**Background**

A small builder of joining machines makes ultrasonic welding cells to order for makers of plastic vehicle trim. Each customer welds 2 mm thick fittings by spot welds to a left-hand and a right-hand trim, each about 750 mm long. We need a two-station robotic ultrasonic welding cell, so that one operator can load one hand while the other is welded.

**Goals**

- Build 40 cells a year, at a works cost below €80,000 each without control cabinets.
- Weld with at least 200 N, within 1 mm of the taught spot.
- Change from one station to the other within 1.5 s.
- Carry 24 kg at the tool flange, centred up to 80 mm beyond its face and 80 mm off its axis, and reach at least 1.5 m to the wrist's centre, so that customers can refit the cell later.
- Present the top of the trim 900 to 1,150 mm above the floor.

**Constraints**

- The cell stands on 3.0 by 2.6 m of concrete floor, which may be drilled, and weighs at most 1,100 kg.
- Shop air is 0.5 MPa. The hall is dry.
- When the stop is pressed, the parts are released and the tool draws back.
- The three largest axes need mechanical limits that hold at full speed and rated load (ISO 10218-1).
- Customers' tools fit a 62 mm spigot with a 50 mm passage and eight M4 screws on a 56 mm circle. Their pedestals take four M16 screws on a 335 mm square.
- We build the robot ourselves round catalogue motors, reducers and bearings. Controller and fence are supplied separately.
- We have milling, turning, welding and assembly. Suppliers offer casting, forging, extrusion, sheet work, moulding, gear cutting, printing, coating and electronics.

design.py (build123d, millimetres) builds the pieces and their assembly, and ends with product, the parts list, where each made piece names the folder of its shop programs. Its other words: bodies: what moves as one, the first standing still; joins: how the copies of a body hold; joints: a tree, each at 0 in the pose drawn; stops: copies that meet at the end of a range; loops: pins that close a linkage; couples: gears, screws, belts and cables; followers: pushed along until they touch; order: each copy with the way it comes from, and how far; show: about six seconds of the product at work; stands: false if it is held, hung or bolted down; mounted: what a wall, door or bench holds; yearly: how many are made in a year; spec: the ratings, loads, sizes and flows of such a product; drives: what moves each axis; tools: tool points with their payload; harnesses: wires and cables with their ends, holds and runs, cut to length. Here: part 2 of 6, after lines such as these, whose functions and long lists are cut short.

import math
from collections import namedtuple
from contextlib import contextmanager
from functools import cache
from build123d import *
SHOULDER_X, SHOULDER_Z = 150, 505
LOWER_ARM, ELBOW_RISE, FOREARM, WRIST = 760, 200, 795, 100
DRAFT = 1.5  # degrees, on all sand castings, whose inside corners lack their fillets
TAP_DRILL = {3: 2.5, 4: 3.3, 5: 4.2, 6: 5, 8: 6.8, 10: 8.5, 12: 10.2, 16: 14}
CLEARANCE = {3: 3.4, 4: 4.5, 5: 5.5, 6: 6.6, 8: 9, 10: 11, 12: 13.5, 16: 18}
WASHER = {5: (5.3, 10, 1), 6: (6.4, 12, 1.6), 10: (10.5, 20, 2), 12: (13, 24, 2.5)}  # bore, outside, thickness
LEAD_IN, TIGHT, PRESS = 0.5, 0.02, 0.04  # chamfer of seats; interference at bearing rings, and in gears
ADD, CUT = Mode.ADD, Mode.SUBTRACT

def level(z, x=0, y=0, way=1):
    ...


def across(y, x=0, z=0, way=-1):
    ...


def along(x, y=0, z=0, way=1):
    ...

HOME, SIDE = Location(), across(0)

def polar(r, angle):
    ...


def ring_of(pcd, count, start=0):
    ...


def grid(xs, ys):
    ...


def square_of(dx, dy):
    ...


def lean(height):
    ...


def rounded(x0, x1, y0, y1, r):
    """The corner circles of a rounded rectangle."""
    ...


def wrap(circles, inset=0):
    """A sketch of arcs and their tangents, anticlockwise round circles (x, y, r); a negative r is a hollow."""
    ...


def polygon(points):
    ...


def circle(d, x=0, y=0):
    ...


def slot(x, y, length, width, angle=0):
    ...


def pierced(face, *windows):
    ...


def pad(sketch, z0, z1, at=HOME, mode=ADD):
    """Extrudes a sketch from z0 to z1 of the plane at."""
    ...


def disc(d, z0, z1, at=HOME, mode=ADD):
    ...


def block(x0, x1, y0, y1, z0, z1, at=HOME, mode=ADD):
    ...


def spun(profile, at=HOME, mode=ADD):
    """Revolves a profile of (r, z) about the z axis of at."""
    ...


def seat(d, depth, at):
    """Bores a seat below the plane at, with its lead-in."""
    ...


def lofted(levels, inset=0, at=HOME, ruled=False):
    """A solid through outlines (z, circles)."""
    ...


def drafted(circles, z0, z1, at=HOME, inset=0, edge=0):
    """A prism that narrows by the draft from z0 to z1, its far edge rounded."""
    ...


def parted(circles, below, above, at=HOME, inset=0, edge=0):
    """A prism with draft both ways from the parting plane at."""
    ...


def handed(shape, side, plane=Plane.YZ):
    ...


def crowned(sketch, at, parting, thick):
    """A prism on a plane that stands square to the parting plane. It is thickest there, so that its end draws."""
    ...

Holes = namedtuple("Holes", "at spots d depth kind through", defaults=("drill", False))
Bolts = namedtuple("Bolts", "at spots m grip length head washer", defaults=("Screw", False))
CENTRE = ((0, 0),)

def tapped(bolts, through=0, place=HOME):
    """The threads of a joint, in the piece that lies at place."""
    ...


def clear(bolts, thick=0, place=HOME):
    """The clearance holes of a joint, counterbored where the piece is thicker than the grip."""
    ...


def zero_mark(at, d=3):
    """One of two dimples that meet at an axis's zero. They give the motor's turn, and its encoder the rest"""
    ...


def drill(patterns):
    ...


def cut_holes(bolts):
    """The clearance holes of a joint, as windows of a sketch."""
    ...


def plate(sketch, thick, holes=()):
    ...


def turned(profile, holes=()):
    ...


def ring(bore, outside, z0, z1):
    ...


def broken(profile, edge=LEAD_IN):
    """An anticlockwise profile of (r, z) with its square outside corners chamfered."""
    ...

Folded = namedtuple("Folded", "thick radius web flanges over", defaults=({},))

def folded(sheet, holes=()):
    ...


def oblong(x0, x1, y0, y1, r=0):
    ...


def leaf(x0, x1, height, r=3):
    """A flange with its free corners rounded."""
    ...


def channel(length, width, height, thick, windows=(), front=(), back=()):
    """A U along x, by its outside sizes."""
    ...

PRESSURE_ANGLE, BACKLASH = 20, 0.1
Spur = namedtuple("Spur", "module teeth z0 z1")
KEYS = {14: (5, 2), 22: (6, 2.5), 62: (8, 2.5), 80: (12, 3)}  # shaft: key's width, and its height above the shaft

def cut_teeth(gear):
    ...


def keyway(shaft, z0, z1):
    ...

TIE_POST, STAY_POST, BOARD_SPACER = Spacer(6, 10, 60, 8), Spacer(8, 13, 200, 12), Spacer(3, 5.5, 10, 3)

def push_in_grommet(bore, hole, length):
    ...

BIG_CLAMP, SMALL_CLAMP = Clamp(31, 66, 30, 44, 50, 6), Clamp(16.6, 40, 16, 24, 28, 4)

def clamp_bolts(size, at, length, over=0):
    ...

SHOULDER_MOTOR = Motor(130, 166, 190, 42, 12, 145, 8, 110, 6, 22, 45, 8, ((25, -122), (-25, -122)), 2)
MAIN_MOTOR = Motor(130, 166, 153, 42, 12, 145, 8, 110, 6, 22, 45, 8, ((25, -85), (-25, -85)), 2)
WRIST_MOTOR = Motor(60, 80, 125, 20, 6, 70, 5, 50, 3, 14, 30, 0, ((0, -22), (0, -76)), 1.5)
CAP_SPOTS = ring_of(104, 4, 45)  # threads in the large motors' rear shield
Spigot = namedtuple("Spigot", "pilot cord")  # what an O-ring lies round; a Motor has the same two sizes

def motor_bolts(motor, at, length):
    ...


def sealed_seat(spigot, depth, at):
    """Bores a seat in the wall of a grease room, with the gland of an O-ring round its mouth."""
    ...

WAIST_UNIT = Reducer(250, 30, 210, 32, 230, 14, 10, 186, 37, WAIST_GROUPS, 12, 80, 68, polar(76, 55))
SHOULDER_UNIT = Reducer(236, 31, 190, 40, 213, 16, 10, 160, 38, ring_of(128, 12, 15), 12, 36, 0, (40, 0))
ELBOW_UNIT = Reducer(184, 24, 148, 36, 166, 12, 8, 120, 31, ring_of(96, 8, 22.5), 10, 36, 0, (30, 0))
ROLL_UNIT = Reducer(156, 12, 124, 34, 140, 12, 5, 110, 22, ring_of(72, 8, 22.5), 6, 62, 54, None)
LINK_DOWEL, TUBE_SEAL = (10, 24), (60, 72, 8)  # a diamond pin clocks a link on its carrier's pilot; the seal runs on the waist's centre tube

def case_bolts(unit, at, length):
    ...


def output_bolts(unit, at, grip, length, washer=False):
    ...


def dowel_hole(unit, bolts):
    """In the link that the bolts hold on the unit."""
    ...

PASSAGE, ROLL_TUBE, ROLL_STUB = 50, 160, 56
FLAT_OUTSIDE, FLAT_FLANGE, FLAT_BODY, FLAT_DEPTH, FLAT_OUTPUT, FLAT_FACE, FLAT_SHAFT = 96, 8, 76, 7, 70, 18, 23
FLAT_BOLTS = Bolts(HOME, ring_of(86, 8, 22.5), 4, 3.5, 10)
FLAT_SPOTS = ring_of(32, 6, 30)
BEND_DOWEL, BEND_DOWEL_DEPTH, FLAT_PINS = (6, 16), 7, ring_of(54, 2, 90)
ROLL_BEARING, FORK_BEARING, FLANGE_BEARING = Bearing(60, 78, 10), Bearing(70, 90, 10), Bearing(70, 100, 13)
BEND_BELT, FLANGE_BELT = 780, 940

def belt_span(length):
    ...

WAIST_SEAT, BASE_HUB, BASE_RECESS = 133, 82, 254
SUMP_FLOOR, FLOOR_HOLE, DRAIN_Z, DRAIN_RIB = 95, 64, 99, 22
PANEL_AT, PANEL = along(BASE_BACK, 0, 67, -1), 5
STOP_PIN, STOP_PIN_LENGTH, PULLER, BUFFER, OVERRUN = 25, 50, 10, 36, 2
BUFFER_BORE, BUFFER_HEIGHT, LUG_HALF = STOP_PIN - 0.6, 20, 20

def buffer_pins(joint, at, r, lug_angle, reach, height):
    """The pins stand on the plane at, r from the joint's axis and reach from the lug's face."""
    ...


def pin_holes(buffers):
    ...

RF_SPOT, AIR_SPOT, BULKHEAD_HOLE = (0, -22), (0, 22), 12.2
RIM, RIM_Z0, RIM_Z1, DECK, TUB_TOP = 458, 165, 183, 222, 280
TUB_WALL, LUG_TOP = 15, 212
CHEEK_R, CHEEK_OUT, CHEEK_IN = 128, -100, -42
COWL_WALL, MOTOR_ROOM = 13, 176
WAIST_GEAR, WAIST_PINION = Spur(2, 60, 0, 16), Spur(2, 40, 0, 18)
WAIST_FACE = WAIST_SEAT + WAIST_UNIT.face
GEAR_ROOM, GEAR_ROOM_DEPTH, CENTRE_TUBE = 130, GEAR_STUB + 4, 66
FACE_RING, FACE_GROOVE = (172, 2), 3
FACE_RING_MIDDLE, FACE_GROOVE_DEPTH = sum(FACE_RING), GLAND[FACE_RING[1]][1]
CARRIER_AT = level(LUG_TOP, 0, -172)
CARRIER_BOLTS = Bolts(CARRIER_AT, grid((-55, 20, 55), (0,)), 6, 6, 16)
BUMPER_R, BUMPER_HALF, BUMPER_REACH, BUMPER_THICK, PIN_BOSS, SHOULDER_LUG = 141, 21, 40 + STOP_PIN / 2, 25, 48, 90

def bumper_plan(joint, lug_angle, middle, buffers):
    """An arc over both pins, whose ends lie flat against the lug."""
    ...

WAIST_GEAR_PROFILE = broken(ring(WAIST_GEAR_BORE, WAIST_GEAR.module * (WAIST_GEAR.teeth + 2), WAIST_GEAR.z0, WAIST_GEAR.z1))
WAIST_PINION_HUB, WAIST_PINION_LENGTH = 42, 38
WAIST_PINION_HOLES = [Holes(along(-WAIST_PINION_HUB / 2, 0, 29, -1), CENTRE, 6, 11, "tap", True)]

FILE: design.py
def pinion_profile(gear, bore, hub, length):
    tip = gear.module * (gear.teeth / 2 + 1)
    return broken([(bore / 2, 0), (tip, 0), (tip, gear.z1), (hub / 2, gear.z1), (hub / 2, length), (bore / 2, length)])


WAIST_PINION_PROFILE = pinion_profile(WAIST_PINION, MAIN_MOTOR.shaft, WAIST_PINION_HUB, WAIST_PINION_LENGTH)


def keyed_gear(profile, gear, shaft, holes=()):
    with BuildPart() as wheel:
        spun(profile)
        cut_teeth(gear)
        keyway(shaft, 0, max(z for _, z in profile))
        drill(holes)
    return wheel.part


def make_waist_gear():
    return keyed_gear(WAIST_GEAR_PROFILE, WAIST_GEAR, WAIST_UNIT.hub)


def make_waist_pinion():
    return keyed_gear(WAIST_PINION_PROFILE, WAIST_PINION, MAIN_MOTOR.shaft, WAIST_PINION_HOLES)


TUBE_BORE, TUBE_SHOULDER = 54, WAIST_FACE + GEAR_ROOM_DEPTH - DECK
SEAL_LAND = (BASE_HUB + 2 - DECK, SUMP_FLOOR + 5 - DECK)  # hardened and ground
CENTRE_TUBE_PROFILE = broken([(TUBE_BORE / 2, SEAL_LAND[0]), (TUBE_SEAL[0] / 2 - 1, SEAL_LAND[0]), (TUBE_SEAL[0] / 2, SEAL_LAND[0] + 3), (TUBE_SEAL[0] / 2, TUBE_SHOULDER),
                              (CENTRE_TUBE / 2 - 0.5, TUBE_SHOULDER), (CENTRE_TUBE / 2 + PRESS, TUBE_SHOULDER + 2), (CENTRE_TUBE / 2 + PRESS, 0), (TUBE_BORE / 2, 0)], 0.8)
LINER_BORE, LINER_COLLAR = 48, 8  # the liner keeps the harness off the steel


def make_centre_tube():
    return turned(CENTRE_TUBE_PROFILE)


def make_tube_liner():
    bore, r, collar, end = LINER_BORE / 2, TUBE_BORE / 2 - 0.1, CENTRE_TUBE / 2, SEAL_LAND[0] - 3
    with BuildPart() as liner:
        revolve(SIDE * wrap([(bore + 2.5, end + 2.5, 2.5), (r, end, 0), (r, 0, 0), (collar, 0, 0), (collar, LINER_COLLAR, 0), (bore + 7, LINER_COLLAR - 7, 7)]), Axis.Z)
    return liner.part


# The harness carrier stands outside the lower arm's hub. Its upright holds the conduit and the right-hand cap.
CARRIER_SHEET, CARRIER_RADIUS, CARRIER_REACH = CARRIER_BOLTS.grip, 7, 81
CARRIER_FACE = CARRIER_AT.position.Y - CARRIER_REACH - CARRIER_RADIUS  # inner face of the upright
CARRIER_CLAMP = across(CARRIER_FACE, 50, 332, 1) * Rot(0, 0, 30)
CARRIER_CLAMP_BOLTS = clamp_bolts(BIG_CLAMP, CARRIER_CLAMP, 50)
CAP_DEPTH, CAP_WALL, CAP_PLAN = 52, 3, [(0, -108, 62), (0, 0, 64)]
# The broader cap on the carrier tapers below, and its skirt laps the carrier's edge. Height, then the drop and radius of its tip, and the radius of its head:
CARRIER_CAP = [(-12, 122, 56, 80), (0, 132, 56, 80), (16, 132, 54, 80), (36, 118, 48, 78), (54, 100, 40, 73), (64, 84, 28, 62)]
CAP_PLACES = [across(CARRIER_FACE - CARRIER_SHEET, SHOULDER_X, SHOULDER_Z),
              across(CHEEK_IN + SHOULDER_MOTOR.length - SHOULDER_MOTOR.encoder, SHOULDER_X, SHOULDER_Z, 1) * Rot(0, 0, 180)]
CAP_BOLTS = [Bolts(at, CAP_SPOTS, 4, 6, 12) for at in CAP_PLACES]
HARNESS_CARRIER = Folded(CARRIER_SHEET, CARRIER_RADIUS,
                         pierced(wrap([(-70, -CARRIER_REACH, 0), (110, -CARRIER_REACH, 0), (64, 12, 8), (-62, 12, 8)]), *cut_holes(CARRIER_BOLTS)),
                         [(-90, CARRIER_REACH, wrap([(-110, 0, 0), (70, 0, 0), (55, 46, 15), (-SHOULDER_X, SHOULDER_Z - LUG_TOP - CARRIER_SHEET - CARRIER_RADIUS, 61), (-SHOULDER_X, 172, 59)]))])
HARNESS_CARRIER_HOLES = tapped(CARRIER_CLAMP_BOLTS, CARRIER_SHEET, CARRIER_AT) + tapped(CAP_BOLTS[0], CARRIER_SHEET, CARRIER_AT)


def make_harness_carrier():
    return folded(HARNESS_CARRIER, HARNESS_CARRIER_HOLES)


def make_shoulder_cap():
    with BuildPart() as cap:
        pad(wrap(CAP_PLAN), 0, CAP_DEPTH)
        fillet(cap.faces().sort_by(Axis.Z)[-1].edges(), 26)
        with BuildPart(mode=CUT) as room:
            pad(wrap(CAP_PLAN, CAP_WALL), 0, CAP_DEPTH - CAP_WALL)
            fillet(room.faces().sort_by(Axis.Z)[-1].edges(), 26 - CAP_WALL)
            for x, y in CAP_SPOTS:
                pad(slot(x + math.copysign(20, x), y, 53, 13), 0, 6, mode=CUT)
        drill(clear(CAP_BOLTS[0], CAP_DEPTH, CAP_PLACES[0]))
    return cap.part


def make_carrier_cap():
    levels = [(z, [(0, -drop, tip), (0, 0, head)]) for z, drop, tip, head in CARRIER_CAP]
    (low, _), (top, crown) = levels[0], levels[-1]
    with BuildPart() as cap:
        add(lofted(levels))
        with BuildPart(mode=CUT):
            add(lofted([*levels[:-1], (top - CAP_WALL, crown)], CAP_WALL + 1.5))
            for x, y in CAP_SPOTS:
                pad(slot(x + math.copysign(25, x), y, 63, 13), 0, CAP_BOLTS[0].grip, mode=CUT)
        pad(polygon([(0, 0), (-100, 20), (-100, -200), (100, -200), (100, -60), (0, -60)]), low, 0, mode=CUT)  # the carrier's upright comes in here
        drill(clear(CAP_BOLTS[0], top, CAP_PLACES[0]))
    return cap.part


# ================================================================ lower arm
LOWER_HUB, UPPER_HUB = (118, -133, -178), (80, -92, -142)  # radius, inner and outer face
SHANK = [(30, -106, 106, -174, -138), (120, -92, 88, -186, -138), (220, -76, 62, -201, -136), (330, -72, 52, -205, -133),
         (450, -70, 50, -204, -129), (560, -68, 52, -188, -120), (660, -68, 62, -160, -102), (740, -70, 70, -138, -97)]  # z, back, front, outside, inside
SHANK_WALL, SHANK_CORNER, SHANK_FLAT, CORE_HOLE, CORE_HOLES = 12, 16, -202, 44, (300, 440)
SHANK_PAD = rounded(-135, -86, 545, 645, 12)
STOP_LUGS = [(-145, -104, 126, 166), (-110, -67, 620, 663)]  # root, face and ends
ELBOW_RIGHT, ELBOW_LEFT = -66, 38
ELBOW_AT = across(ELBOW_RIGHT)
SHOULDER_OUT_BOLTS = output_bolts(SHOULDER_UNIT, across(CHEEK_OUT), 28, 45, washer=True)
ELBOW_OUT_BOLTS = output_bolts(ELBOW_UNIT, Pos(0, 0, LOWER_ARM) * ELBOW_AT, 31, 45, washer=True)
GUARD_X, GUARD_Z, GUARD_LENGTH, GUARD_SHEET = -10, 335, 215, 2
ARM_CLAMPS = [across(SHANK_FLAT, GUARD_X, GUARD_Z + step) for step in (-85, 85)]
ARM_CLAMP_BOLTS = [clamp_bolts(BIG_CLAMP, at, 55, GUARD_SHEET) for at in ARM_CLAMPS]
ARM_NIPPLES = [across(LOWER_HUB[2]), across(UPPER_HUB[2], 0, LOWER_ARM)]
LOWER_ARM_HOLES = [*clear(SHOULDER_OUT_BOLTS, 48), *clear(ELBOW_OUT_BOLTS, 56), *(h for bolts in ARM_CLAMP_BOLTS for h in tapped(bolts, 13)),
                   *(Holes(at, CENTRE, 6, 8, "tap") for at in ARM_NIPPLES), *(Holes(at, CENTRE, TAP_DRILL[6], 45, "drill", True) for at in ARM_NIPPLES),
                   *(zero_mark(across(face, 0, (z0 + z1) / 2, 1)) for _, face, z0, z1 in STOP_LUGS)]
# Each nipple feeds the bore of a reducer's carrier. An O-ring in the pilot's floor seals round that bore, inside the dowel and the screws
HUB_RING, HUB_FACES = (40, FACE_RING[1]), [SHOULDER_OUT_BOLTS.at, ELBOW_OUT_BOLTS.at]
HUB_RING_MIDDLE = sum(HUB_RING)
LOWER_ARM_DOWELS = [dowel_hole(SHOULDER_UNIT, SHOULDER_OUT_BOLTS), dowel_hole(ELBOW_UNIT, ELBOW_OUT_BOLTS)]
# An orange cap on the hub keeps the conduit off the screw heads. It stands on three spot faces
HUB_CAP_AT, HUB_CAP_TOP, HUB_CAP_SKIRT, HUB_CAP_EDGE, HUB_CAP_BOSS = across(LOWER_HUB[2] + 4), 24, 36, 14, 14
HUB_CAP_PLAN = [(*polar(100, -135), 72), (0, 0, LOWER_HUB[0] + 7)]
HUB_CAP_BOLTS = Bolts(HUB_CAP_AT, tuple(polar(92, angle) for angle in (0, 180, 270)), 4, 8, 16)
LOWER_ARM_HOLES += [Holes(across(LOWER_HUB[2]), HUB_CAP_BOLTS.spots, HUB_CAP_BOSS + 2, 4, "flat"), *tapped(HUB_CAP_BOLTS)]


def shank_section(back, front, outside, inside):
    """Crowned at the parting, for draft."""
    a, b, c, d = rounded(back, front, outside, inside, SHANK_CORNER)
    return [a, (0, a[1] + back / 40, SHANK_CORNER), b, c, (0, c[1] - back / 40, SHANK_CORNER), d]


@cache
def lower_arm_skin():
    with BuildPart() as skin:
        add(lofted([(z, shank_section(*row)) for z, *row in SHANK]))
        for (r, inner, outer), z, turn in ((LOWER_HUB, 0, -90), (UPPER_HUB, LOWER_ARM, 90)):
            with BuildPart():
                revolve(across(0, 0, z) * Rot(0, 0, turn) * SIDE * wrap([(0, -inner, 0), (r, -inner, 0), (r - 10, -outer - 9.5, 10), (0, 0.5 - outer, 0)]), Axis((0, 0, z), (0, 1, 0)))
                add(crowned(circle(3 * r), across(0, 0, z), along(0), -outer), mode=Mode.INTERSECT)
        add(parted(SHANK_PAD, -36, 36, along(0), edge=6))
        for lug in STOP_LUGS:
            add(parted(rounded(*lug, 4), -LUG_HALF, LUG_HALF, along(0)))
    return skin.part


@cache
def lower_arm_room():
    with BuildPart() as room:
        add(lofted([(z, shank_section(*row)) for z, *row in SHANK[1:-1]], SHANK_WALL))
        for z in CORE_HOLES:
            disc(CORE_HOLE, 90, 165, across(0, 0, z))
    return room.part


def make_lower_arm():
    with BuildPart() as arm:
        add(lower_arm_skin())
        add(lower_arm_room(), mode=CUT)
        block(-100, 100, SHANK_FLAT - 20, SHANK_FLAT, 100, 600, mode=CUT)
        seat(SHOULDER_UNIT.output, 5, across(LOWER_HUB[1], way=1))
        seat(ELBOW_UNIT.output, 5, across(UPPER_HUB[1], 0, LOWER_ARM, 1))
        for at in HUB_FACES:
            spun(ring(HUB_RING_MIDDLE - FACE_GROOVE, HUB_RING_MIDDLE + FACE_GROOVE, 0, FACE_GROOVE_DEPTH), at, CUT)
        drill(LOWER_ARM_HOLES + LOWER_ARM_DOWELS)
    return arm.part


def make_hub_cap():
    with BuildPart() as cap:
        add(drafted(HUB_CAP_PLAN, -HUB_CAP_SKIRT, HUB_CAP_TOP, edge=HUB_CAP_EDGE))
        add(drafted(HUB_CAP_PLAN, -HUB_CAP_SKIRT, HUB_CAP_TOP - CAP_WALL, inset=CAP_WALL, edge=HUB_CAP_EDGE - CAP_WALL), mode=CUT)
        pad(polygon([(0, 0), *(polar(3 * LOWER_HUB[0], angle) for angle in (30, 150))]), -2 * HUB_CAP_SKIRT, 19, mode=CUT)  # the shank leaves here
        for spot in HUB_CAP_BOLTS.spots:
            disc(HUB_CAP_BOSS, 0, HUB_CAP_TOP - 1, Pos(*spot))
        disc(20, 0, HUB_CAP_TOP, mode=CUT)  # for the grease gun
        drill(clear(HUB_CAP_BOLTS, HUB_CAP_TOP, HUB_CAP_AT))
    return cap.part


CORE_PLUGS = [across(y, 0, z, 1) for y, z in zip((-134, -130), CORE_HOLES)]


def make_core_plug():
    r = CORE_HOLE / 2 + 0.5
    return turned(broken([(0, -5), (r - 6, -5), (r - 6, -8), (r, -8), (r, 0), (0, 0)], 1.2))


HARNESS_GUARD = channel(GUARD_LENGTH, BIG_CLAMP.length + 10, BIG_CLAMP.height, GUARD_SHEET, [circle(6.6, *p) for p in square_of(170, BIG_CLAMP.span)])


def make_harness_guard():
    return folded(HARNESS_GUARD)


# ================================================================ elbow housing
ELBOW_SIDE = [(0, 0, 102), (250, 150, 30), (250, 200, 30), (168, 200, 30), (92, 150, -36)]
ELBOW_POCKET, POCKET_FLOOR = [(124, 26, 12), (204, 100, 12), (88, 84, 12)], 22
BARREL, BARREL_BACK, BARREL_FRONT = 156, 130, 283
DRUM, DRUM_FACE, DRUM_WALL = rounded(134, 281, 123, 277, 50), -150, 16
DRUM_WELL = rounded(180, 262, 146, 254, 30)
ROLL_PAD = rounded(BARREL_BACK - 6, 190, 146, 244, 10)
ELBOW_MOTOR_FACE, ROLL_ROOM, ROLL_WALL = -12, 119, 16
ROLL_GEAR, ROLL_PINION = Spur(1.5, 75, 19, 31), Spur(1.5, 30, 0, 15)
ROLL_MOTOR_Y = -ROLL_GEAR.module * (ROLL_GEAR.teeth + ROLL_PINION.teeth) / 2
ELBOW_MOTOR_AT = across(ELBOW_MOTOR_FACE) * Rot(0, 0, 180)
ROLL_AT, ROLL_BACK = along(BARREL_FRONT, 0, ELBOW_RISE), along(BARREL_BACK, 0, ELBOW_RISE, -1)
ROLL_MOTOR_AT = along(BARREL_BACK, ROLL_MOTOR_Y, ELBOW_RISE) * Rot(0, 0, 180)
ELBOW_CASE_BOLTS = case_bolts(ELBOW_UNIT, ELBOW_AT, 30)
ELBOW_MOTOR_BOLTS = motor_bolts(MAIN_MOTOR, ELBOW_MOTOR_AT, 25)
ROLL_CASE_BOLTS = case_bolts(ROLL_UNIT, ROLL_AT, 16)
ROLL_MOTOR_BOLTS = motor_bolts(WRIST_MOTOR, ROLL_MOTOR_AT, 16)
ROLL_COVER_THICK, ROLL_BUSH = 7, 14  # the bush leads the harness into the turning tube over a round mouth
ROLL_COVER_BOLTS = Bolts(ROLL_BACK, (polar(45, 0), polar(45, 120), polar(45, 240)), 4, ROLL_COVER_THICK, 16)
ROLL_BUSH_BOLTS = Bolts(level(ROLL_COVER_THICK), ring_of(88, 3, 60), 4, 6, 12)
ROLL_RING = Spigot(ROLL_BEARING.outside, 1.5)  # the cover squeezes an O-ring round the bearing's outer ring, inside all its screws
ROLL_COVER_HOLES = clear(ROLL_COVER_BOLTS, place=ROLL_BACK) + tapped(ROLL_BUSH_BOLTS, ROLL_COVER_THICK)
DRUM_AT = across(DRUM_FACE)
DRUM_BOLTS = Bolts(DRUM_AT, tuple((x + polar(r - 10, turn)[0], z + polar(r - 10, turn)[1]) for (x, z, r), turn in zip(DRUM, (270, 315, 45, 135))), 4, 8, 16)
SHIELD_AT = along(BARREL_BACK, -104, 157, -1)
SHIELD_BOLTS = Bolts(SHIELD_AT, grid((-20, 25), (0,)), 4, 3, 10, "Button screw")
DRUM_OUTLET, OUTLET, OUTLET_LENGTH = along(BARREL_BACK, -131, 205, -1), 25, 24  # a notch: the harness is laid in with its plugs on
ROLL_POST = DRUM_OUTLET * Pos(0, -21)
# A stay on the hub holds the harness on the roll axis, 650 behind its tie in the forearm
STAY_PAD, STAY_TURN, STAY_SEAT = rounded(-11, 11, 90, 110, 3), SIDE * Rot(0, 0, 18), 14
STAY_AT = STAY_TURN * across(110 - lean(STAY_SEAT), 0, STAY_SEAT, 1) * Rot(DRAFT, 0, 0)
STAY_HOLE = Holes(STAY_AT, CENTRE, STAY_POST.m, STAY_POST.stud + 2, "tap")
BARREL_RIBS, RIB_TOP = (172, 232), ELBOW_RISE + BARREL / 2 + 4  # two ribs on the barrel, tapped for the user's equipment
RIB_HOLES = Holes(level(RIB_TOP), grid(BARREL_RIBS, (-36, 36)), 6, 10, "tap")
ROLL_PORTS = Holes(ROLL_BACK, (polar(56, -35), polar(56, 35)), 16, 5)  # recesses that end in the drill's point; nipple and plug have taper threads
ROLL_NIPPLE, ROLL_VENT = (ROLL_BACK * Pos(*spot, -ROLL_PORTS.depth - 2) for spot in ROLL_PORTS.spots)
ELBOW_VENT = across(ELBOW_MOTOR_FACE, -69.5, 0, 1)
# The elbow's bumper lies on the casting's side, with 25 of polyurethane before each pin
ELBOW_BUMPER_R, ELBOW_BUMPER_REACH, ELBOW_LUG = 116, 25 + STOP_PIN / 2, -90
ELBOW_BUFFERS = buffer_pins("elbow", across(ELBOW_RIGHT + 3), ELBOW_BUMPER_R, ELBOW_LUG, ELBOW_BUMPER_REACH, BUFFER_HEIGHT)
ELBOW_BUMPER_PLAN = bumper_plan("elbow", ELBOW_LUG, ELBOW_BUMPER_R, ELBOW_BUFFERS)
POCKET_AT = across(ELBOW_LEFT, way=1)
POCKET_BOLTS = Bolts(HOME, ((118, -6), (69, -93), (222, -109)), 4, 3, 10, "Button screw")
POCKET_PLUGS, PLUG_HOLE = tuple((144 + 26 * k, -66 - 21 * k) for k in (-1, 0, 1)), 16  # spare ports for a lead and two air lines
POCKET_COVER = pierced(wrap([(*spot, 11) for spot in POCKET_BOLTS.spots]), *cut_holes(POCKET_BOLTS), *[circle(PLUG_HOLE, *spot) for spot in POCKET_PLUGS])
ELBOW_MARKS = [zero_mark(level(lean(48) - ELBOW_SIDE[0][2], 0, -50, -1)), zero_mark(level(ELBOW_RISE + BARREL / 2, BARREL_FRONT - 6))]
ELBOW_HOUSING_HOLES = [*tapped(ELBOW_CASE_BOLTS), *tapped(ELBOW_MOTOR_BOLTS, 16), *tapped(ROLL_CASE_BOLTS), *tapped(ROLL_MOTOR_BOLTS), *tapped(ROLL_COVER_BOLTS),
                       *tapped(DRUM_BOLTS), *tapped(SHIELD_BOLTS), Holes(DRUM_OUTLET, CENTRE, OUTLET, OUTLET_LENGTH, "drill", True), Holes(ROLL_POST, CENTRE, 6, 10, "tap"),
                       *(Holes(at, CENTRE, 6, ROLL_WALL, "tap", True) for at in (ROLL_NIPPLE, ROLL_VENT, ELBOW_VENT)), pin_holes(ELBOW_BUFFERS), *tapped(POCKET_BOLTS._replace(at=POCKET_AT))]


@cache
def elbow_skin():
    with BuildPart() as skin:
        add(parted(ELBOW_SIDE, -ELBOW_LEFT, -ELBOW_RIGHT - 3, SIDE, edge=6))
        add(drafted([(*ELBOW_BUFFERS.spots[1], PIN_BOSS / 2 + 1), (0, 60, 32)], 0, -ELBOW_RIGHT - 3, SIDE))
        add(drafted(STAY_PAD, 0, 2 * STAY_SEAT, STAY_TURN))
        spun([(0, 50), (93.6, 50), (93, -ELBOW_RIGHT), (0, -ELBOW_RIGHT)], SIDE)
        disc(BARREL, BARREL_BACK, BARREL_FRONT, along(0, 0, ELBOW_RISE))
        add(drafted(DRUM, 0, -DRUM_FACE, SIDE))
        add([parted(rounded(x - 10, x + 10, ELBOW_RISE, RIB_TOP, 4), -48, 48, SIDE) for x in BARREL_RIBS])
        add(drafted(ROLL_PAD, 0, -DRUM_FACE - 1, SIDE))
        add(drafted(DRUM, -DRUM_FACE, 112, SIDE, DRUM_WALL, 5), mode=CUT)
        add(drafted(DRUM_WELL, 120, 72, SIDE, edge=5), mode=CUT)
    return skin.part


def elbow_pocket():
    return parted(ELBOW_POCKET, -ELBOW_LEFT - 25, POCKET_FLOOR, SIDE, edge=5)


@cache
def roll_room():
    with BuildPart() as room:
        disc(ROLL_ROOM, BARREL_BACK + ROLL_WALL, BARREL_FRONT + 40, along(0, 0, ELBOW_RISE))
        disc(ROLL_BEARING.bore + 4, BARREL_BACK - 30, BARREL_FRONT, along(0, 0, ELBOW_RISE))
    return room.part


def make_elbow_housing():
    with BuildPart() as housing:
        add(elbow_skin())
        add([roll_room(), elbow_pocket()], mode=CUT)
        block(BARREL_BACK - 20, BARREL_BACK, -160, 90, 140, 290, mode=CUT)
        block(DRUM_FACE - DRUM_OUTLET.position.Y, 0, -OUTLET / 2, OUTLET / 2, -OUTLET_LENGTH, 0, DRUM_OUTLET, CUT)
        seat(ELBOW_UNIT.body, ELBOW_UNIT.depth + 2, ELBOW_AT)
        seat(MOTOR_ROOM, ELBOW_LEFT - ELBOW_MOTOR_FACE, across(ELBOW_LEFT, way=1))
        sealed_seat(MAIN_MOTOR, 20, ELBOW_MOTOR_BOLTS.at)
        seat(ROLL_UNIT.body, ROLL_UNIT.depth + 2, ROLL_AT)
        sealed_seat(ROLL_RING, ROLL_BEARING.width, ROLL_BACK)
        disc(ROLL_BEARING.outside - 5, -ROLL_WALL, 0, ROLL_BACK, CUT)
        sealed_seat(WRIST_MOTOR, 38, ROLL_MOTOR_BOLTS.at)
        for spot in ROLL_PORTS.spots:
            r, depth = ROLL_PORTS.d / 2, ROLL_PORTS.depth
            spun([(0, 0), (r, 0), (r, -depth), (0, -depth - 0.6 * r)], ROLL_BACK * Pos(*spot), CUT)
        drill([*ELBOW_HOUSING_HOLES, *ELBOW_MARKS, STAY_HOLE, RIB_HOLES])
    return housing.part


def make_elbow_bumper():
    return plate(ELBOW_BUMPER_PLAN, ELBOW_BUFFERS.height)


def make_pocket_cover():
    return plate(POCKET_COVER, POCKET_BOLTS.grip)


def make_blanking_plug():
    r = PLUG_HOLE / 2
    return turned(broken([(0, -6), (r + 0.3, -6), (r + 0.3, 0), (r + 2, 0), (r + 2, 2), (0, 2)]))


# The roll gear's sleeve reaches from its bearing in the rear wall to the reducer's input
ROLL_GEAR_LENGTH = BARREL_FRONT - ROLL_STUB + 18 - BARREL_BACK
ROLL_TIP, ROLL_JOURNAL, ROLL_SOCKET = ROLL_GEAR.module * (ROLL_GEAR.teeth / 2 + 1), ROLL_BEARING.bore + TIGHT, ROLL_UNIT.hub - PRESS
ROLL_GEAR_PROFILE = broken([(27, 0), (ROLL_JOURNAL / 2, 0), (ROLL_JOURNAL / 2, ROLL_BEARING.width), (32.5, ROLL_BEARING.width), (32.5, ROLL_GEAR.z0), (ROLL_TIP, ROLL_GEAR.z0), (ROLL_TIP, ROLL_GEAR.z1), (36, ROLL_GEAR.z1),
                            (36, ROLL_GEAR_LENGTH), (ROLL_SOCKET / 2, ROLL_GEAR_LENGTH), (ROLL_SOCKET / 2, ROLL_GEAR_LENGTH - 18), (27, ROLL_GEAR_LENGTH - 18)])
ROLL_KEY_SLOT = (20, 45, -KEYS[ROLL_UNIT.hub][0] / 2, KEYS[ROLL_UNIT.hub][0] / 2, ROLL_GEAR_LENGTH - 17, ROLL_GEAR_LENGTH)
ROLL_PINION_HUB, ROLL_PINION_LENGTH = 30, 27
ROLL_PINION_PROFILE = pinion_profile(ROLL_PINION, WRIST_MOTOR.shaft, ROLL_PINION_HUB, ROLL_PINION_LENGTH)
ROLL_PINION_HOLES = [Holes(along(-ROLL_PINION_HUB / 2, 0, 21.5, -1), CENTRE, 5, 9, "tap", True)]


def make_roll_gear():
    with BuildPart() as wheel:
        spun(ROLL_GEAR_PROFILE)
        cut_teeth(ROLL_GEAR)
        block(*ROLL_KEY_SLOT, mode=CUT)
    return wheel.part


def make_roll_pinion():
    return keyed_gear(ROLL_PINION_PROFILE, ROLL_PINION, WRIST_MOTOR.shaft, ROLL_PINION_HOLES)


ROLL_SEAL = (53, 68, 6)
ROLL_COVER_PLAN = [(8, 0, 44), (*polar(8, 120), 44), (*polar(8, 240), 44)]


def make_roll_cover():
    with BuildPart() as cover:
        pad(wrap(ROLL_COVER_PLAN), 0, ROLL_COVER_BOLTS.grip)
        disc(ROLL_BEARING.outside - 5, 0, 1, mode=CUT)
        seat(ROLL_SEAL[1], ROLL_COVER_BOLTS.grip, level(1, way=-1))
        drill(ROLL_COVER_HOLES)
    return cover.part


def make_roll_bush():
    bore, r, flare = PASSAGE / 2, 48, ROLL_BUSH - 3
    with BuildPart() as bush:
        revolve(SIDE * wrap([(bore, 1, 0), (bore + 4, 1, 0), (bore + 4, 0, 0), (r, 0, 0), (r, ROLL_BUSH_BOLTS.grip, 0), (38, ROLL_BUSH_BOLTS.grip, 0), (37, ROLL_BUSH - 1, 1),
                             (bore + flare, ROLL_BUSH - flare, flare)]), Axis.Z)
        for x, y in ROLL_COVER_BOLTS.spots:
            pad(slot(1.1 * x, 1.1 * y, 18, 9, math.degrees(math.atan2(y, x))), 0, ROLL_BUSH, mode=CUT)
        drill(clear(ROLL_BUSH_BOLTS._replace(at=HOME)))
    return bush.part


# The shield ends short of the lower arm while that presses the elbow's bumper home.
MOTOR_SHIELD = Folded(SHIELD_BOLTS.grip, 3, pierced(wrap([(-39, -6, 3), (35, -6, 3), (38, 10, 0), (-42, 10, 0)]), *cut_holes(SHIELD_BOLTS)), [(90, 10, leaf(-42, 38, 76, 8))])


def make_motor_shield():
    return folded(MOTOR_SHIELD)


DRUM_COVER_DEPTH, DRUM_COVER_WALL, DRUM_COVER_TAPER = 48, 3, 16
SNOUT_ANGLE, SNOUT_LENGTH = 222, 112
SNOUT = Pos(207, ELBOW_RISE, 8) * Rot(0, 0, SNOUT_ANGLE) * Rot(0, -15, 0) * along(0)  # in the cover's frame; it points at the elbow axis
# The snout ends in a slit collar. A screw draws it shut, with two ribs in the conduit's grooves.
GRIP_LENGTH, GRIP_SLIT, GRIP_EAR, GRIP_RIB, CONDUIT_PITCH = 24, 2, 8, 1.2, 4
GRIP_BOLT = Bolts(SNOUT * along(-GRIP_EAR, 26, SNOUT_LENGTH - GRIP_LENGTH / 2), CENTRE, 4, 2 * GRIP_EAR, 25)

def make_drum_cover():
    rim = [(x, y, r - lean(DRUM_FACE)) for x, y, r in DRUM]
    crown = [(x, y, r - DRUM_COVER_TAPER) for x, y, r in rim]
    bore, root = BIG_CLAMP.bore / 2, SNOUT_LENGTH - GRIP_LENGTH
    ribs = [(bore - rise, root + 10 + k * CONDUIT_PITCH + z) for k in range(2) for rise, z in ((0, 0), (GRIP_RIB, 0.3), (GRIP_RIB, 1.5), (0, 1.8))]
    with BuildPart() as cover:
        add(lofted([(0, rim), (DRUM_COVER_DEPTH, crown)], ruled=True))
        fillet(cover.faces().sort_by(Axis.Z)[-1].edges(), 6)
        disc(BIG_CLAMP.bore + 10, 50, SNOUT_LENGTH, SNOUT)
        pad(oblong(-12, 6, -8, 8, 3), 0, 2 * GRIP_EAR, GRIP_BOLT.at)
        with BuildPart(mode=CUT):
            add(lofted([(DRUM_BOLTS.grip, rim), (DRUM_COVER_DEPTH - DRUM_COVER_WALL, [(x, y, r + 3) for x, y, r in crown])], 2 * DRUM_COVER_WALL, ruled=True))
            pad(wrap(DRUM, DRUM_WALL), 0, DRUM_BOLTS.grip + 1)
        spun([(0, 30), (bore, 30), *ribs, (bore, SNOUT_LENGTH - 7), (bore + 0.8, SNOUT_LENGTH - 3), (bore + 3, SNOUT_LENGTH), (0, SNOUT_LENGTH)], SNOUT, CUT)
        block(-GRIP_SLIT / 2, GRIP_SLIT / 2, 0, 40, root, SNOUT_LENGTH, SNOUT, CUT)
        block(-22, 22, 0, 22, root, root + GRIP_SLIT, SNOUT, CUT)
        drill(clear(DRUM_BOLTS, DRUM_COVER_DEPTH, DRUM_AT) + clear(GRIP_BOLT))
    return cover.part


# ================================================================ forearm
# The trough is open below. The belts run dry under covers without gaskets, so only the wrist's gear case is tight
FOREARM_SIDE = [(337, 5, 25), (480, -242, -250), (FOREARM, 0, 58), (490, -180, 300), (360, 75, 45)]
MOTOR_BAY = [*FOREARM_SIDE[:2], (590, 25, 30), (585, 74, 30), *FOREARM_SIDE[3:]]
TROUGH = [(332, 10, 10), (370, -10, -10), (390, -100, 10), (700, -100, 10), (700, 55, 10), (490, -180, 292), (360, 75, 38)]
FOREARM_HALF, TROUGH_HALF, FORK_HALF, BELT_FLOOR, BAY_FLOOR, FOREARM_RIM = 79, 46, 66.5, 72, 58, 9
FORK_PLAN = [(650, 0, 40), (715, 40 - FORK_HALF, 40), (880, 10 - FORK_HALF, 10), (880, FORK_HALF - 10, 10), (715, FORK_HALF - 40, 40)]
ROOT_X, ROOT_WALL, FUNNEL_X = 297, 321, 375
ROOT_THICK = ROOT_WALL - BARREL_FRONT - ROLL_UNIT.face
FORK_BOSS, FORK_BOSS_R, FORK_SEAT, MOTOR_SEAT, WRIST_MOTOR_Z, PULLEY_Y = 55, 55, 63, 56, 68, 73
MOTOR_PLATE_THICK, COVER_DEPTH, COVER_WALL, COVER_EDGE, COVER_RIM = 6, 12, 4, 10, 12
SEAT_POCKET, MOTOR_WINDOW = rounded(334, 526, 34, 102, 16), (69, 63, 6)
BELT_SLACK, BELT_TAKE_UP = 6, 2  # a motor slides so far toward the wrist to take its belt, and so far back to tension it
SLOT_SHIFT, MESH_SHIM = (BELT_SLACK - BELT_TAKE_UP) / 2, 0.5  # the shim under the flange reducer is picked to set the bevel pair's play
DRIVE_SIDES = {1: BEND_BELT, -1: FLANGE_BELT}  # the bend drive is in the left cheek, the flange drive in the right
WRIST_MOTOR_X = {side: FOREARM - math.sqrt(belt_span(belt) ** 2 - WRIST_MOTOR_Z ** 2) for side, belt in DRIVE_SIDES.items()}
WRIST_MOTOR_AT = {side: across(side * MOTOR_SEAT, x, WRIST_MOTOR_Z, side) * Rot(0, 0, 90 + 90 * side) for side, x in WRIST_MOTOR_X.items()}
FLAT_AT = {side: across(side * FORK_SEAT, FOREARM, 0, side) for side in DRIVE_SIDES}
FLAT_SEAT_Y = {1: FORK_SEAT, -1: FORK_SEAT - MESH_SHIM}
FLAT_SEATS = {side: across(side * y, FOREARM, 0, side) for side, y in FLAT_SEAT_Y.items()}
MOTOR_PLATE_BOLTS = {side: Bolts(Pos(SLOT_SHIFT, 0) * at, square_of(81, 36), 4, MOTOR_PLATE_THICK, 16) for side, at in WRIST_MOTOR_AT.items()}
COVER_SPOTS = [tuple(wrap(FOREARM_SIDE, FOREARM_RIM / 2).outer_wire().position_at(k / 14))[:2] for k in range(14)]
COVER_BOLTS = {side: Bolts(across(side * FOREARM_HALF, way=side), tuple((x, -side * z) for x, z in COVER_SPOTS), 4, 5, 12) for side in DRIVE_SIDES}
COVER_HOLES = {side: [Holes(level(COVER_DEPTH), bolts.spots, 10, COVER_DEPTH - bolts.grip, "flat"), *clear(bolts._replace(at=HOME))] for side, bolts in COVER_BOLTS.items()}
ROLL_OUT_BOLTS = output_bolts(ROLL_UNIT, along(BARREL_FRONT), ROOT_THICK + WASHER[ROLL_UNIT.out_m][2], 25, washer=True)
BELLY_Z, BELLY_X, BELLY_PADS, BELLY_SHEET, BELLY_FOOT, BELLY_BRACKET = -40, 550, 160, 3, 6, 12
BELLY_AT = level(BELLY_Z, BELLY_X, way=-1)
BELLY_BOLTS = Bolts(BELLY_AT, square_of(BELLY_PADS, 116), 5, BELLY_FOOT, 16, "Button screw")
BELLY_TILT, BELLY_OUT, BELLY_SHIFT = 42, 53, 24  # the guard plate lies aslant over the trough and the right cheek's edge
BELLY_SLANT = BELLY_AT * Rot(-BELLY_TILT, 0, 0) * Pos(0, BELLY_SHIFT, BELLY_OUT)
BELLY_PLATE_BOLTS = Bolts(BELLY_SLANT, grid((-BELLY_PADS / 2, BELLY_PADS / 2), (-52, -18)), 5, BELLY_SHEET, 12, "Button screw")
BELLY_BRACKET_AT = [BELLY_AT * along((way * BELLY_PADS - BELLY_BRACKET) / 2) for way in (-1, 1)]
SADDLE_AT, SADDLE_SHEET = level(124, 480), PANEL
SADDLE_BOLTS = Bolts(SADDLE_AT, square_of(50, 40), 5, SADDLE_SHEET, 16)
ROOF_HOLE = SADDLE_AT * Pos(-52, 0)  # the tool's lines rise between the two motors
TROUGH_POST = across(TROUGH_HALF, 588, 15)
# A clip on a pad of the left cheek holds the tool's lines level with the wrist's axis, beside and behind the sweep of its nose
CLIP_X, CLIP_BORE, CLIP_BAND, CLIP_WIDTH, CLIP_REACH, CLIP_WALL = 668, 10, 2, 12, 14, 12
CLIP_AT, CLIP_RISE = across(TROUGH_HALF, CLIP_X), CLIP_BORE / 2 + CLIP_BAND
CLIP_BOLT = Bolts(Pos(0, CLIP_REACH), CENTRE, 6, CLIP_BAND, 12, "Button screw")
CLIP_PAD = rounded(CLIP_X - 32, CLIP_X + 9, -10, CLIP_REACH + 9, 4)
CLIP_HOLES = [Holes(across(BELT_FLOOR, CLIP_X, CLIP_REACH, 1), CENTRE, 10, BELT_FLOOR - TROUGH_HALF - CLIP_WALL, "flat"),
              Holes(across(TROUGH_HALF + CLIP_WALL, CLIP_X, CLIP_REACH, 1), CENTRE, CLIP_BOLT.m, CLIP_WALL, "tap", True)]
FOREARM_HOLES = [*clear(ROLL_OUT_BOLTS), Holes(Pos(0, BAY_FLOOR - TROUGH_HALF) * TROUGH_POST * Rot(180, 0, 0), CENTRE, 6, BAY_FLOOR - TROUGH_HALF, "tap", True),
                 *tapped(BELLY_BOLTS), *tapped(SADDLE_BOLTS, 15), Holes(ROOF_HOLE, CENTRE, 16, 16, "flat", True), *CLIP_HOLES,
                 *(h for side in DRIVE_SIDES for h in tapped(COVER_BOLTS[side]) + tapped(MOTOR_PLATE_BOLTS[side], MOTOR_SEAT - TROUGH_HALF)
                   + tapped(FLAT_BOLTS._replace(at=FLAT_SEATS[side]), FLAT_SEAT_Y[side] - FORK_BOSS))]
FOREARM_CLAMPING = Holes(across(-BELT_FLOOR), ((390, 18), (585, 78), (640, 5)), CLEARANCE[6], 2 * BELT_FLOOR, "drill", True)  # for the mill's fixture
FOREARM_MARKS = [zero_mark(level(BARREL / 2, ROOT_X + 6)), zero_mark(level(FORK_BOSS_R, FOREARM, FORK_BOSS + 5))]


def motor_window(x):
    length, height, r = MOTOR_WINDOW
    return oblong(x + SLOT_SHIFT - length / 2, x + SLOT_SHIFT + length / 2, WRIST_MOTOR_Z - height / 2, WRIST_MOTOR_Z + height / 2, r)


@cache
def forearm_skin(stock=0):
    half = FOREARM_HALF + stock
    with BuildPart() as skin:
        add(parted(FOREARM_SIDE, -half, half, SIDE, -lean(FOREARM_HALF)))
        spun([(0, ROOT_X), (BARREL / 2, ROOT_X), (BARREL / 2, ROOT_WALL - 2), (52, FUNNEL_X), (0, FUNNEL_X)], along(0) * Rot(0, 0, 90))
        for x in (BELLY_X - BELLY_PADS / 2, BELLY_X + BELLY_PADS / 2):
            add(parted(rounded(x - 12, x + 12, BELLY_Z - 4, 14, 5), -70, 70, SIDE))
        add(parted(rounded(412, 520, 105, SADDLE_AT.position.Z + 3, 4), -34, 34, SIDE))
        for side in DRIVE_SIDES:
            add(drafted(FOREARM_SIDE, side * (FOREARM_HALF + 4), side * BELT_FLOOR, SIDE, FOREARM_RIM - 0.4), mode=CUT)
            add(drafted(MOTOR_BAY, side * (BELT_FLOOR + 1), side * BAY_FLOOR, SIDE, FOREARM_RIM + 2), mode=CUT)
    return skin.part


@cache
def forearm_room(stock=0):
    with BuildPart() as room:
        pad(wrap(TROUGH), -TROUGH_HALF, TROUGH_HALF, SIDE)
        disc(2 * TROUGH_HALF - 4, ROOT_WALL, 420, along(0))
        pad(wrap(FORK_PLAN), -110, 140)
        pad(wrap(CLIP_PAD), -FOREARM_HALF, -TROUGH_HALF, SIDE, CUT)
        for side in DRIVE_SIDES:
            disc(2 * FORK_BOSS_R, FORK_BOSS - stock, FOREARM_HALF, across(0, FOREARM, 0, side), CUT)
    return room.part


def make_forearm():
    with BuildPart() as arm:
        add(forearm_skin())
        add(forearm_room(), mode=CUT)
        seat(ROLL_UNIT.output, BARREL_FRONT + ROLL_UNIT.face - ROOT_X, along(ROOT_X, way=-1))
        disc(PASSAGE, ROOT_X, ROOT_WALL, along(0), CUT)
        block(-110, 110, -80, 80, 0, 10, BELLY_AT, CUT)
        block(-75, 50, -50, 50, 0, 10, SADDLE_AT, CUT)
        for side, at in FLAT_SEATS.items():
            pad(wrap(SEAT_POCKET), side * MOTOR_SEAT, side * FOREARM_HALF, SIDE, CUT)
            pad(motor_window(WRIST_MOTOR_X[side]), -FOREARM_HALF, FOREARM_HALF, SIDE, CUT)
            disc(FLAT_OUTSIDE + 0.6, 0, FOREARM_HALF, at, CUT)
            seat(FLAT_BODY, FORK_SEAT - FORK_BOSS, at)
        drill([*FOREARM_HOLES, *FOREARM_MARKS, FOREARM_CLAMPING])
    return arm.part


MOTOR_PLATE = pierced(oblong(-50, 50, -31, 31, 13), *[slot(x, y, BELT_SLACK + BELT_TAKE_UP + CLEARANCE[4], CLEARANCE[4]) for x, y in MOTOR_PLATE_BOLTS[1].spots])
SHIM_PLAN = pierced(circle(FLAT_OUTSIDE), circle(FLAT_BODY + 0.4), *cut_holes(FLAT_BOLTS))
WRIST_MOTOR_BOLTS = motor_bolts(WRIST_MOTOR, HOME, 12)
MOTOR_PLATE_HOLES = tapped(WRIST_MOTOR_BOLTS, MOTOR_PLATE_THICK)
BELLY_PLATE = Folded(BELLY_SHEET, 4, pierced(wrap([(-98, -68, 4), (98, -68, 4), (102, 66, 0), (-102, 66, 0)]), *[circle(CLEARANCE[5], x, -y) for x, y in BELLY_PLATE_BOLTS.spots]),
                     [(90, 66, leaf(-102, 102, 40, 4))])
BELLY_RIDGE = [(*tuple((BELLY_BRACKET_AT[0].inverse() * BELLY_SLANT * Pos(0, y, -2)).position)[:2], 2) for y in (-6, -62)]
BELLY_BRACKET_PLAN = wrap([(-66, 0, 0), (66, 0, 0), (66, BELLY_FOOT, 0), (52, BELLY_FOOT + 1, -1), *BELLY_RIDGE, (-46, BELLY_FOOT + 6, -6), (-66, BELLY_FOOT, 0)])
BELLY_BRACKET_HOLES = [*clear(BELLY_BOLTS._replace(spots=BELLY_BOLTS.spots[:2]), place=BELLY_BRACKET_AT[0]),
                       *tapped(BELLY_PLATE_BOLTS._replace(spots=BELLY_PLATE_BOLTS.spots[:2]), place=BELLY_BRACKET_AT[0])]


def belt_cover_skin(side):
    return handed(drafted(FOREARM_SIDE, 0, COVER_DEPTH, edge=COVER_EDGE), -side, Plane.XZ)


def belt_cover_room(side, below=1):
    return handed(parted(FOREARM_SIDE, -below, COVER_DEPTH - COVER_WALL, inset=COVER_RIM), -side, Plane.XZ)


def belt_cover(side):
    with BuildPart() as cover:
        add(belt_cover_skin(side))
        add(belt_cover_room(side), mode=CUT)
        drill(COVER_HOLES[side])
    return cover.part


def make_left_belt_cover():
    return belt_cover(1)


def make_right_belt_cover():
    return belt_cover(-1)


def make_motor_plate():
    with BuildPart() as mount:
        extrude(MOTOR_PLATE, MOTOR_PLATE_THICK, dir=(0, 0, 1))
        seat(WRIST_MOTOR.pilot, MOTOR_PLATE_THICK, level(0, way=-1))
        drill(MOTOR_PLATE_HOLES)
    return mount.part


def make_mesh_shim():
    return plate(SHIM_PLAN, MESH_SHIM)


def make_roof_grommet():
    return push_in_grommet(9.6, 16, 10)


def make_clip(bore):
    with BuildPart() as clip:
        pad(leaf(-CLIP_WIDTH / 2, CLIP_WIDTH / 2, CLIP_REACH + 7, 5), 0, CLIP_BAND)
        for d, mode in ((bore + 2 * CLIP_BAND, ADD), (bore, CUT)):
            disc(d, -CLIP_WIDTH / 2, CLIP_WIDTH / 2, along(0, 0, bore / 2 + CLIP_BAND), mode)
        drill(clear(CLIP_BOLT))
    return clip.part


def make_belly_plate():
    return folded(BELLY_PLATE)


def make_belly_bracket():
    return plate(BELLY_BRACKET_PLAN, BELLY_BRACKET, BELLY_BRACKET_HOLES)


# The saddle on top of the forearm carries the tool's valve, the clamp of its conduit and two earth studs.
# The couplers of the RF and sensor leads stand in its upturned ear
TOOL_VALVE_BOLTS, TOOL_VALVE_HEIGHT = Bolts(level(SADDLE_SHEET, 28, 0), ((-12, 0), (12, 0)), 3, 21, 25), 28
SADDLE_CLAMP = level(SADDLE_SHEET, 152, 56)
SADDLE_CLAMP_BOLTS = clamp_bolts(SMALL_CLAMP, SADDLE_CLAMP, 30)
SADDLE_EARTHS = Holes(level(SADDLE_SHEET), ((84, -30), (58, -40)), 6, SADDLE_SHEET, "tap", True)
EAR_X, EAR_Y, EAR_RADIUS, COUPLER_Z, COUPLER_Y = 21, (34, 82), 8, 26, {"RF bulkhead": 69, "Sensor coupler": 47}
COUPLERS = {piece: along(EAR_X + EAR_RADIUS, y, COUPLER_Z) for piece, y in COUPLER_Y.items()}
SADDLE_PLAN = wrap([(-30, -28, 6), (30, -48, 6), (94, -40, 6), (130, 28, -14), (172, 48, 6), (172, 64, 6), (128, 64, 6), (76, 34, -6),
                    (EAR_X - 6, EAR_Y[0] - 3, -3), *((EAR_X, y, 0) for y in EAR_Y), (-4, EAR_Y[1] - 6, 6), (-30, 28, 6)])
VALVE_SADDLE = Folded(SADDLE_SHEET, EAR_RADIUS, pierced(SADDLE_PLAN, *cut_holes(SADDLE_BOLTS)), [(0, EAR_X, leaf(-EAR_Y[1], -EAR_Y[0], 27))])
VALVE_SADDLE_HOLES = [*tapped(TOOL_VALVE_BOLTS, SADDLE_SHEET), *tapped(SADDLE_CLAMP_BOLTS, SADDLE_SHEET), SADDLE_EARTHS,
                      *(Holes(at * Pos(0, 0, SADDLE_SHEET), CENTRE, BULKHEAD_HOLE, SADDLE_SHEET, "drill", True) for at in COUPLERS.values())]


def make_valve_saddle():
    return folded(VALVE_SADDLE, VALVE_SADDLE_HOLES)


def make_tool_valve():
    with BuildPart() as valve:
        pad(oblong(-20, 50, -15, 15, 1), 0, TOOL_VALVE_HEIGHT)
        pad(oblong(22, 48, -11, 11, 2), TOOL_VALVE_HEIGHT, 40)
        drill(clear(TOOL_VALVE_BOLTS._replace(at=HOME), TOOL_VALVE_HEIGHT))
    return valve.part


# ================================================================ wrist, origin where the last three axes meet
# The casting is the bevel pair's grease room. The flange seal, the passage seal and the sealed fork bearing shut it.
WRIST_R, WRIST_HALF, WRIST_SLOT, WRIST_WEB, HEAD, HEAD_FACE, GEAR_BORE = 52, 54, (-26, 32), 20, 128, 85, 86
PASSAGE_SEAL, PINION_FLOOR, ACCESS_HOLE = (52, 60, 4), 31.5, 10
GEAR_FLOOR = WRIST_WEB + PASSAGE_SEAL[2]
NIP = 0.15  # the wrist's face and the flange's hub stand back so far, so that the screws clamp the bearing's rings; liquid gasket fills the gaps
FLAT_FACE_Y = FORK_SEAT - FLAT_FACE
# The pilot centres the wrist and two diamond pins clock it. Its six screws hold 130 N m by friction, and hardened washers keep them to 190 MPa on the casting
BEND_WALL = FLAT_FACE_Y - WRIST_SLOT[1]
BEND_OUT_BOLTS = Bolts(across(FLAT_FACE_Y), FLAT_SPOTS, 5, BEND_WALL + WASHER[5][2], 20, washer=True)
BEND_JOINT_HOLES = [*clear(BEND_OUT_BOLTS, BEND_WALL), Holes(across(WRIST_SLOT[1]), FLAT_PINS, BEND_DOWEL[0], BEND_WALL, "ream", True)]
ACCESS_HOLES = Holes(across(-PINION_FLOOR), FLAT_SPOTS, ACCESS_HOLE, PINION_FLOOR + WRIST_SLOT[0], "ream", True)  # those screws and their driver pass here; cups shut them
HEAD_AT, WRIST_END = along(HEAD_FACE), along(HEAD_FACE - NIP)
HEAD_BOLTS = Bolts(HEAD_AT, ring_of(115, 8, 22.5), 4, 4.5, 12)
WRIST_NIPPLE, WRIST_VENT = (level(way * WRIST_R, 46, way=way) for way in (-1, 1))
WRIST_HOLES = [*BEND_JOINT_HOLES, *tapped(HEAD_BOLTS._replace(at=WRIST_END)), ACCESS_HOLES]
WRIST_PORTS = [*(Holes(at, CENTRE, 6, WRIST_R - GEAR_BORE / 2 + 1, "tap", True) for at in (WRIST_NIPPLE, WRIST_VENT)), zero_mark(level(WRIST_R, 0, WRIST_HALF - 5))]


@cache
def wrist_skin(stock=0):
    with BuildPart() as skin:
        disc(2 * WRIST_R, -WRIST_HALF, WRIST_HALF, SIDE * Rot(0, 0, 180))
        spun([(0, 8), (48, 8), (52.5, 58), (53, 61.6), (HEAD / 2 + stock, 66 + 0.4 * stock), (HEAD / 2 + stock, HEAD_FACE - NIP), (0, HEAD_FACE - NIP)], along(0))
    return skin.part


def make_wrist_body():
    with BuildPart() as wrist:
        add(wrist_skin())
        block(-HEAD, WRIST_WEB, *WRIST_SLOT, -HEAD, HEAD, mode=CUT)
        disc(GEAR_BORE, GEAR_FLOOR, HEAD_FACE, along(0), CUT)
        seat(*PASSAGE_SEAL[1:], along(GEAR_FLOOR))
        seat(FLANGE_BEARING.outside, FLANGE_BEARING.width - NIP, WRIST_END)
        seat(FLAT_OUTPUT, WRIST_HALF - FLAT_FACE_Y, across(WRIST_HALF, way=1))
        seat(FORK_BEARING.outside - PRESS, FORK_BEARING.width, across(-WRIST_HALF))
        disc(FORK_BEARING.outside - 6, PINION_FLOOR, WRIST_HALF, SIDE, CUT)
        drill(WRIST_HOLES + WRIST_PORTS)
    return wrist.part


def make_cup_plug():
    r = ACCESS_HOLE / 2 + PRESS
    return turned([(0, -4), (r - LEAD_IN, -4), (r, LEAD_IN - 4), (r, 0), (r - 0.8, 0), (r - 0.8, -3.2), (0, -3.2)])


# Straight bevel pair with stub teeth. Each has its cone's apex at the origin and its back toward +z
# It follows the reducer, so it must run true: each wheel is pressed on its pilot, and its teeth are cut from that pilot in steel that is already hard.
# The shim sets 0.04 of play, which run-out and pitch move by 0.02 each way: 3.4 minutes of arc, or 0.26 to each side at the horn's tip.
BEVEL_MODULE, PINION_TEETH, CROWN_TEETH, BEVEL_FACE, BEVEL_TIP, BEVEL_ROOT, BEVEL_PLAY = 4, 16, 20, 7, 0.8, -1, 0.04
CONE = BEVEL_MODULE * math.hypot(PINION_TEETH, CROWN_TEETH) / 2
TOE = 1 - BEVEL_FACE / CONE
HUB_END, HUB_SPIGOT, BEARING_X = 44, 66, HEAD_FACE - FLANGE_BEARING.width
PINION_LAND, CROWN_LAND, PINION_SPIGOT = 37.5, 31, 20 + TIGHT


def heel(teeth, height, side=0):
    """A point on the back cone, height mm off the pitch circle."""
    sine = BEVEL_MODULE * teeth / 2 / CONE
    cosine = math.sqrt(1 - sine ** 2)
    return Vector(CONE * sine + height * cosine, side, CONE * cosine - height * sine)


def bevel_gap(teeth):
    """The outline of a tooth gap at the heel, from one tip through the root to the other. Its flanks are spherical involutes."""
    pitch = math.asin(heel(teeth, 0).X / CONE)
    base = math.asin(math.sin(pitch) * math.cos(math.radians(PRESSURE_ANGLE)))

    def unwound(cone):
        return math.acos(math.cos(cone) / math.cos(base)) / math.sin(base) - math.acos(math.tan(base) / math.tan(cone)) if cone > base else 0

    flank, steps = [], 16
    for k in range(steps + 1):
        cone = pitch + math.atan(BEVEL_MODULE * (BEVEL_ROOT + (BEVEL_TIP + 0.2 - BEVEL_ROOT) * k / steps) / CONE)
        half = (math.pi * BEVEL_MODULE + BEVEL_PLAY) / (2 * BEVEL_MODULE * teeth) + unwound(cone) - unwound(pitch)
        ray = Vector(*polar(math.sin(cone), math.degrees(half)), math.cos(cone))
        flank.append(ray * (CONE ** 2 / ray.dot(heel(teeth, 0))))
    return [Vector(p.X, -p.Y, p.Z) for p in flank[::-1]] + flank


def bevel_rim(teeth, land):
    """The blank from its land over the toe and the tip of the heel to just below its root, as (r, z)."""
    tip, root = heel(teeth, BEVEL_TIP * BEVEL_MODULE), heel(teeth, BEVEL_ROOT * BEVEL_MODULE)
    foot = tip * TOE + (root - tip) * ((land - tip.Z * TOE) / (root.Z - tip.Z))
    return [(p.X, p.Z) for p in (foot, tip * TOE, tip, root + (root - tip) * 0.1)]


PINION_RIM, CROWN_RIM = bevel_rim(PINION_TEETH, PINION_LAND), bevel_rim(CROWN_TEETH, CROWN_LAND)
BEVEL_PINION_PROFILE = [(6, PINION_LAND), *PINION_RIM, (PINION_RIM[-1][0], FLAT_FACE_Y), (PINION_SPIGOT / 2, FLAT_FACE_Y), (PINION_SPIGOT / 2, FLAT_FACE_Y + 2),
                        (9.5, FLAT_FACE_Y + 2.5), (6, FLAT_FACE_Y + 2.5)]
CROWN_BORE = PASSAGE_SEAL[0] - PRESS
BEVEL_GEAR_PROFILE = [(CROWN_BORE / 2, CROWN_LAND), *CROWN_RIM, (CROWN_RIM[-1][0], BEARING_X), (HUB_SPIGOT / 2 + LEAD_IN, BEARING_X), (HUB_SPIGOT / 2, BEARING_X - LEAD_IN), (HUB_SPIGOT / 2, HUB_END), (CROWN_BORE / 2, HUB_END)]
PASSAGE_SLEEVE_PROFILE = broken(ring(PASSAGE, PASSAGE_SEAL[0], WRIST_WEB, HUB_END), 0.3)
PINION_BOLTS = Bolts(level(FLAT_FACE_Y, way=-1), FLAT_SPOTS, 5, FLAT_FACE_Y - PINION_LAND, 16)
CROWN_BOLTS = Bolts(level(HUB_END, way=-1), ring_of(58, 10), 3, HUB_END - CROWN_LAND, 20)


def bevel(profile, teeth, holes):
    ends = []
    for f in (TOE - 0.015, 1.015):
        points = [p * f for p in bevel_gap(teeth)]
        (*down, left), (right, *up) = points[:len(points) // 2], points[len(points) // 2:]
        root = Edge.make_three_point_arc(down[-1], (left + right) / 2, up[0])
        ends.append(Wire([Edge.make_spline(down), root, Edge.make_spline(up), Edge.make_line(up[-1], down[0])]))
    gap = Solid.make_loft(ends, True)
    with BuildPart() as wheel:
        spun(profile, Rot(0, 0, 180 / teeth))
        add([Rot(0, 0, 360 * k / teeth) * gap for k in range(teeth)], mode=CUT)
        drill(holes)
    return wheel.part


def make_bevel_pinion():
    return bevel(BEVEL_PINION_PROFILE, PINION_TEETH, clear(PINION_BOLTS))


def make_bevel_gear():
    return bevel(BEVEL_GEAR_PROFILE, CROWN_TEETH, clear(CROWN_BOLTS))


# Tool flange: 50 bore, 62 and 100 steps, 8 x M4 on 56, and a 4 mm pin hole 22.5 degrees from them.
FLANGE_SPIGOT, FLANGE_DISC, FLANGE_STEP, FLANGE_SEAL = 62, 100, 4, (80, 92, 5)
FLANGE_JOURNAL, FLANGE_HUB = FLANGE_BEARING.bore + TIGHT, HUB_SPIGOT + PRESS
TOOL_FLANGE_PROFILE = broken([(PASSAGE / 2, HUB_END + NIP), (FLANGE_HUB / 2, HUB_END + NIP), (FLANGE_HUB / 2, BEARING_X + 0.5), (FLANGE_JOURNAL / 2, BEARING_X + 0.5), (FLANGE_JOURNAL / 2, HEAD_FACE),
                              (FLANGE_SEAL[0] / 2, HEAD_FACE), (FLANGE_SEAL[0] / 2, 91.5), (FLANGE_DISC / 2, 91.5), (FLANGE_DISC / 2, WRIST - FLANGE_STEP),
                              (FLANGE_SPIGOT / 2 - 0.02, WRIST - FLANGE_STEP), (FLANGE_SPIGOT / 2 - 0.02, WRIST), (PASSAGE / 2, WRIST)], 0.3)
TOOL_SPOTS, TOOL_PIN, TOOL_DOWEL = ring_of(56, 8, 22.5), (polar(28, 0),), (4, 12)
TOOL_FLANGE_HOLES = [*tapped(CROWN_BOLTS, place=level(-NIP)), Holes(level(WRIST), TOOL_SPOTS, 4, 8, "tap"), Holes(level(WRIST), TOOL_PIN, 4, 6, "ream"),
                     zero_mark(level(WRIST - FLANGE_STEP, 0, FLANGE_DISC / 2 - 2.7), 2)]
HEAD_RING_PROFILE = broken([(FLANGE_SEAL[1] / 2, 0), (HEAD / 2, 0), (HEAD / 2, 9), (FLANGE_DISC / 2 + 0.5, 9), (FLANGE_DISC / 2 + 0.5, 6), (FLANGE_SEAL[1] / 2, 6)])
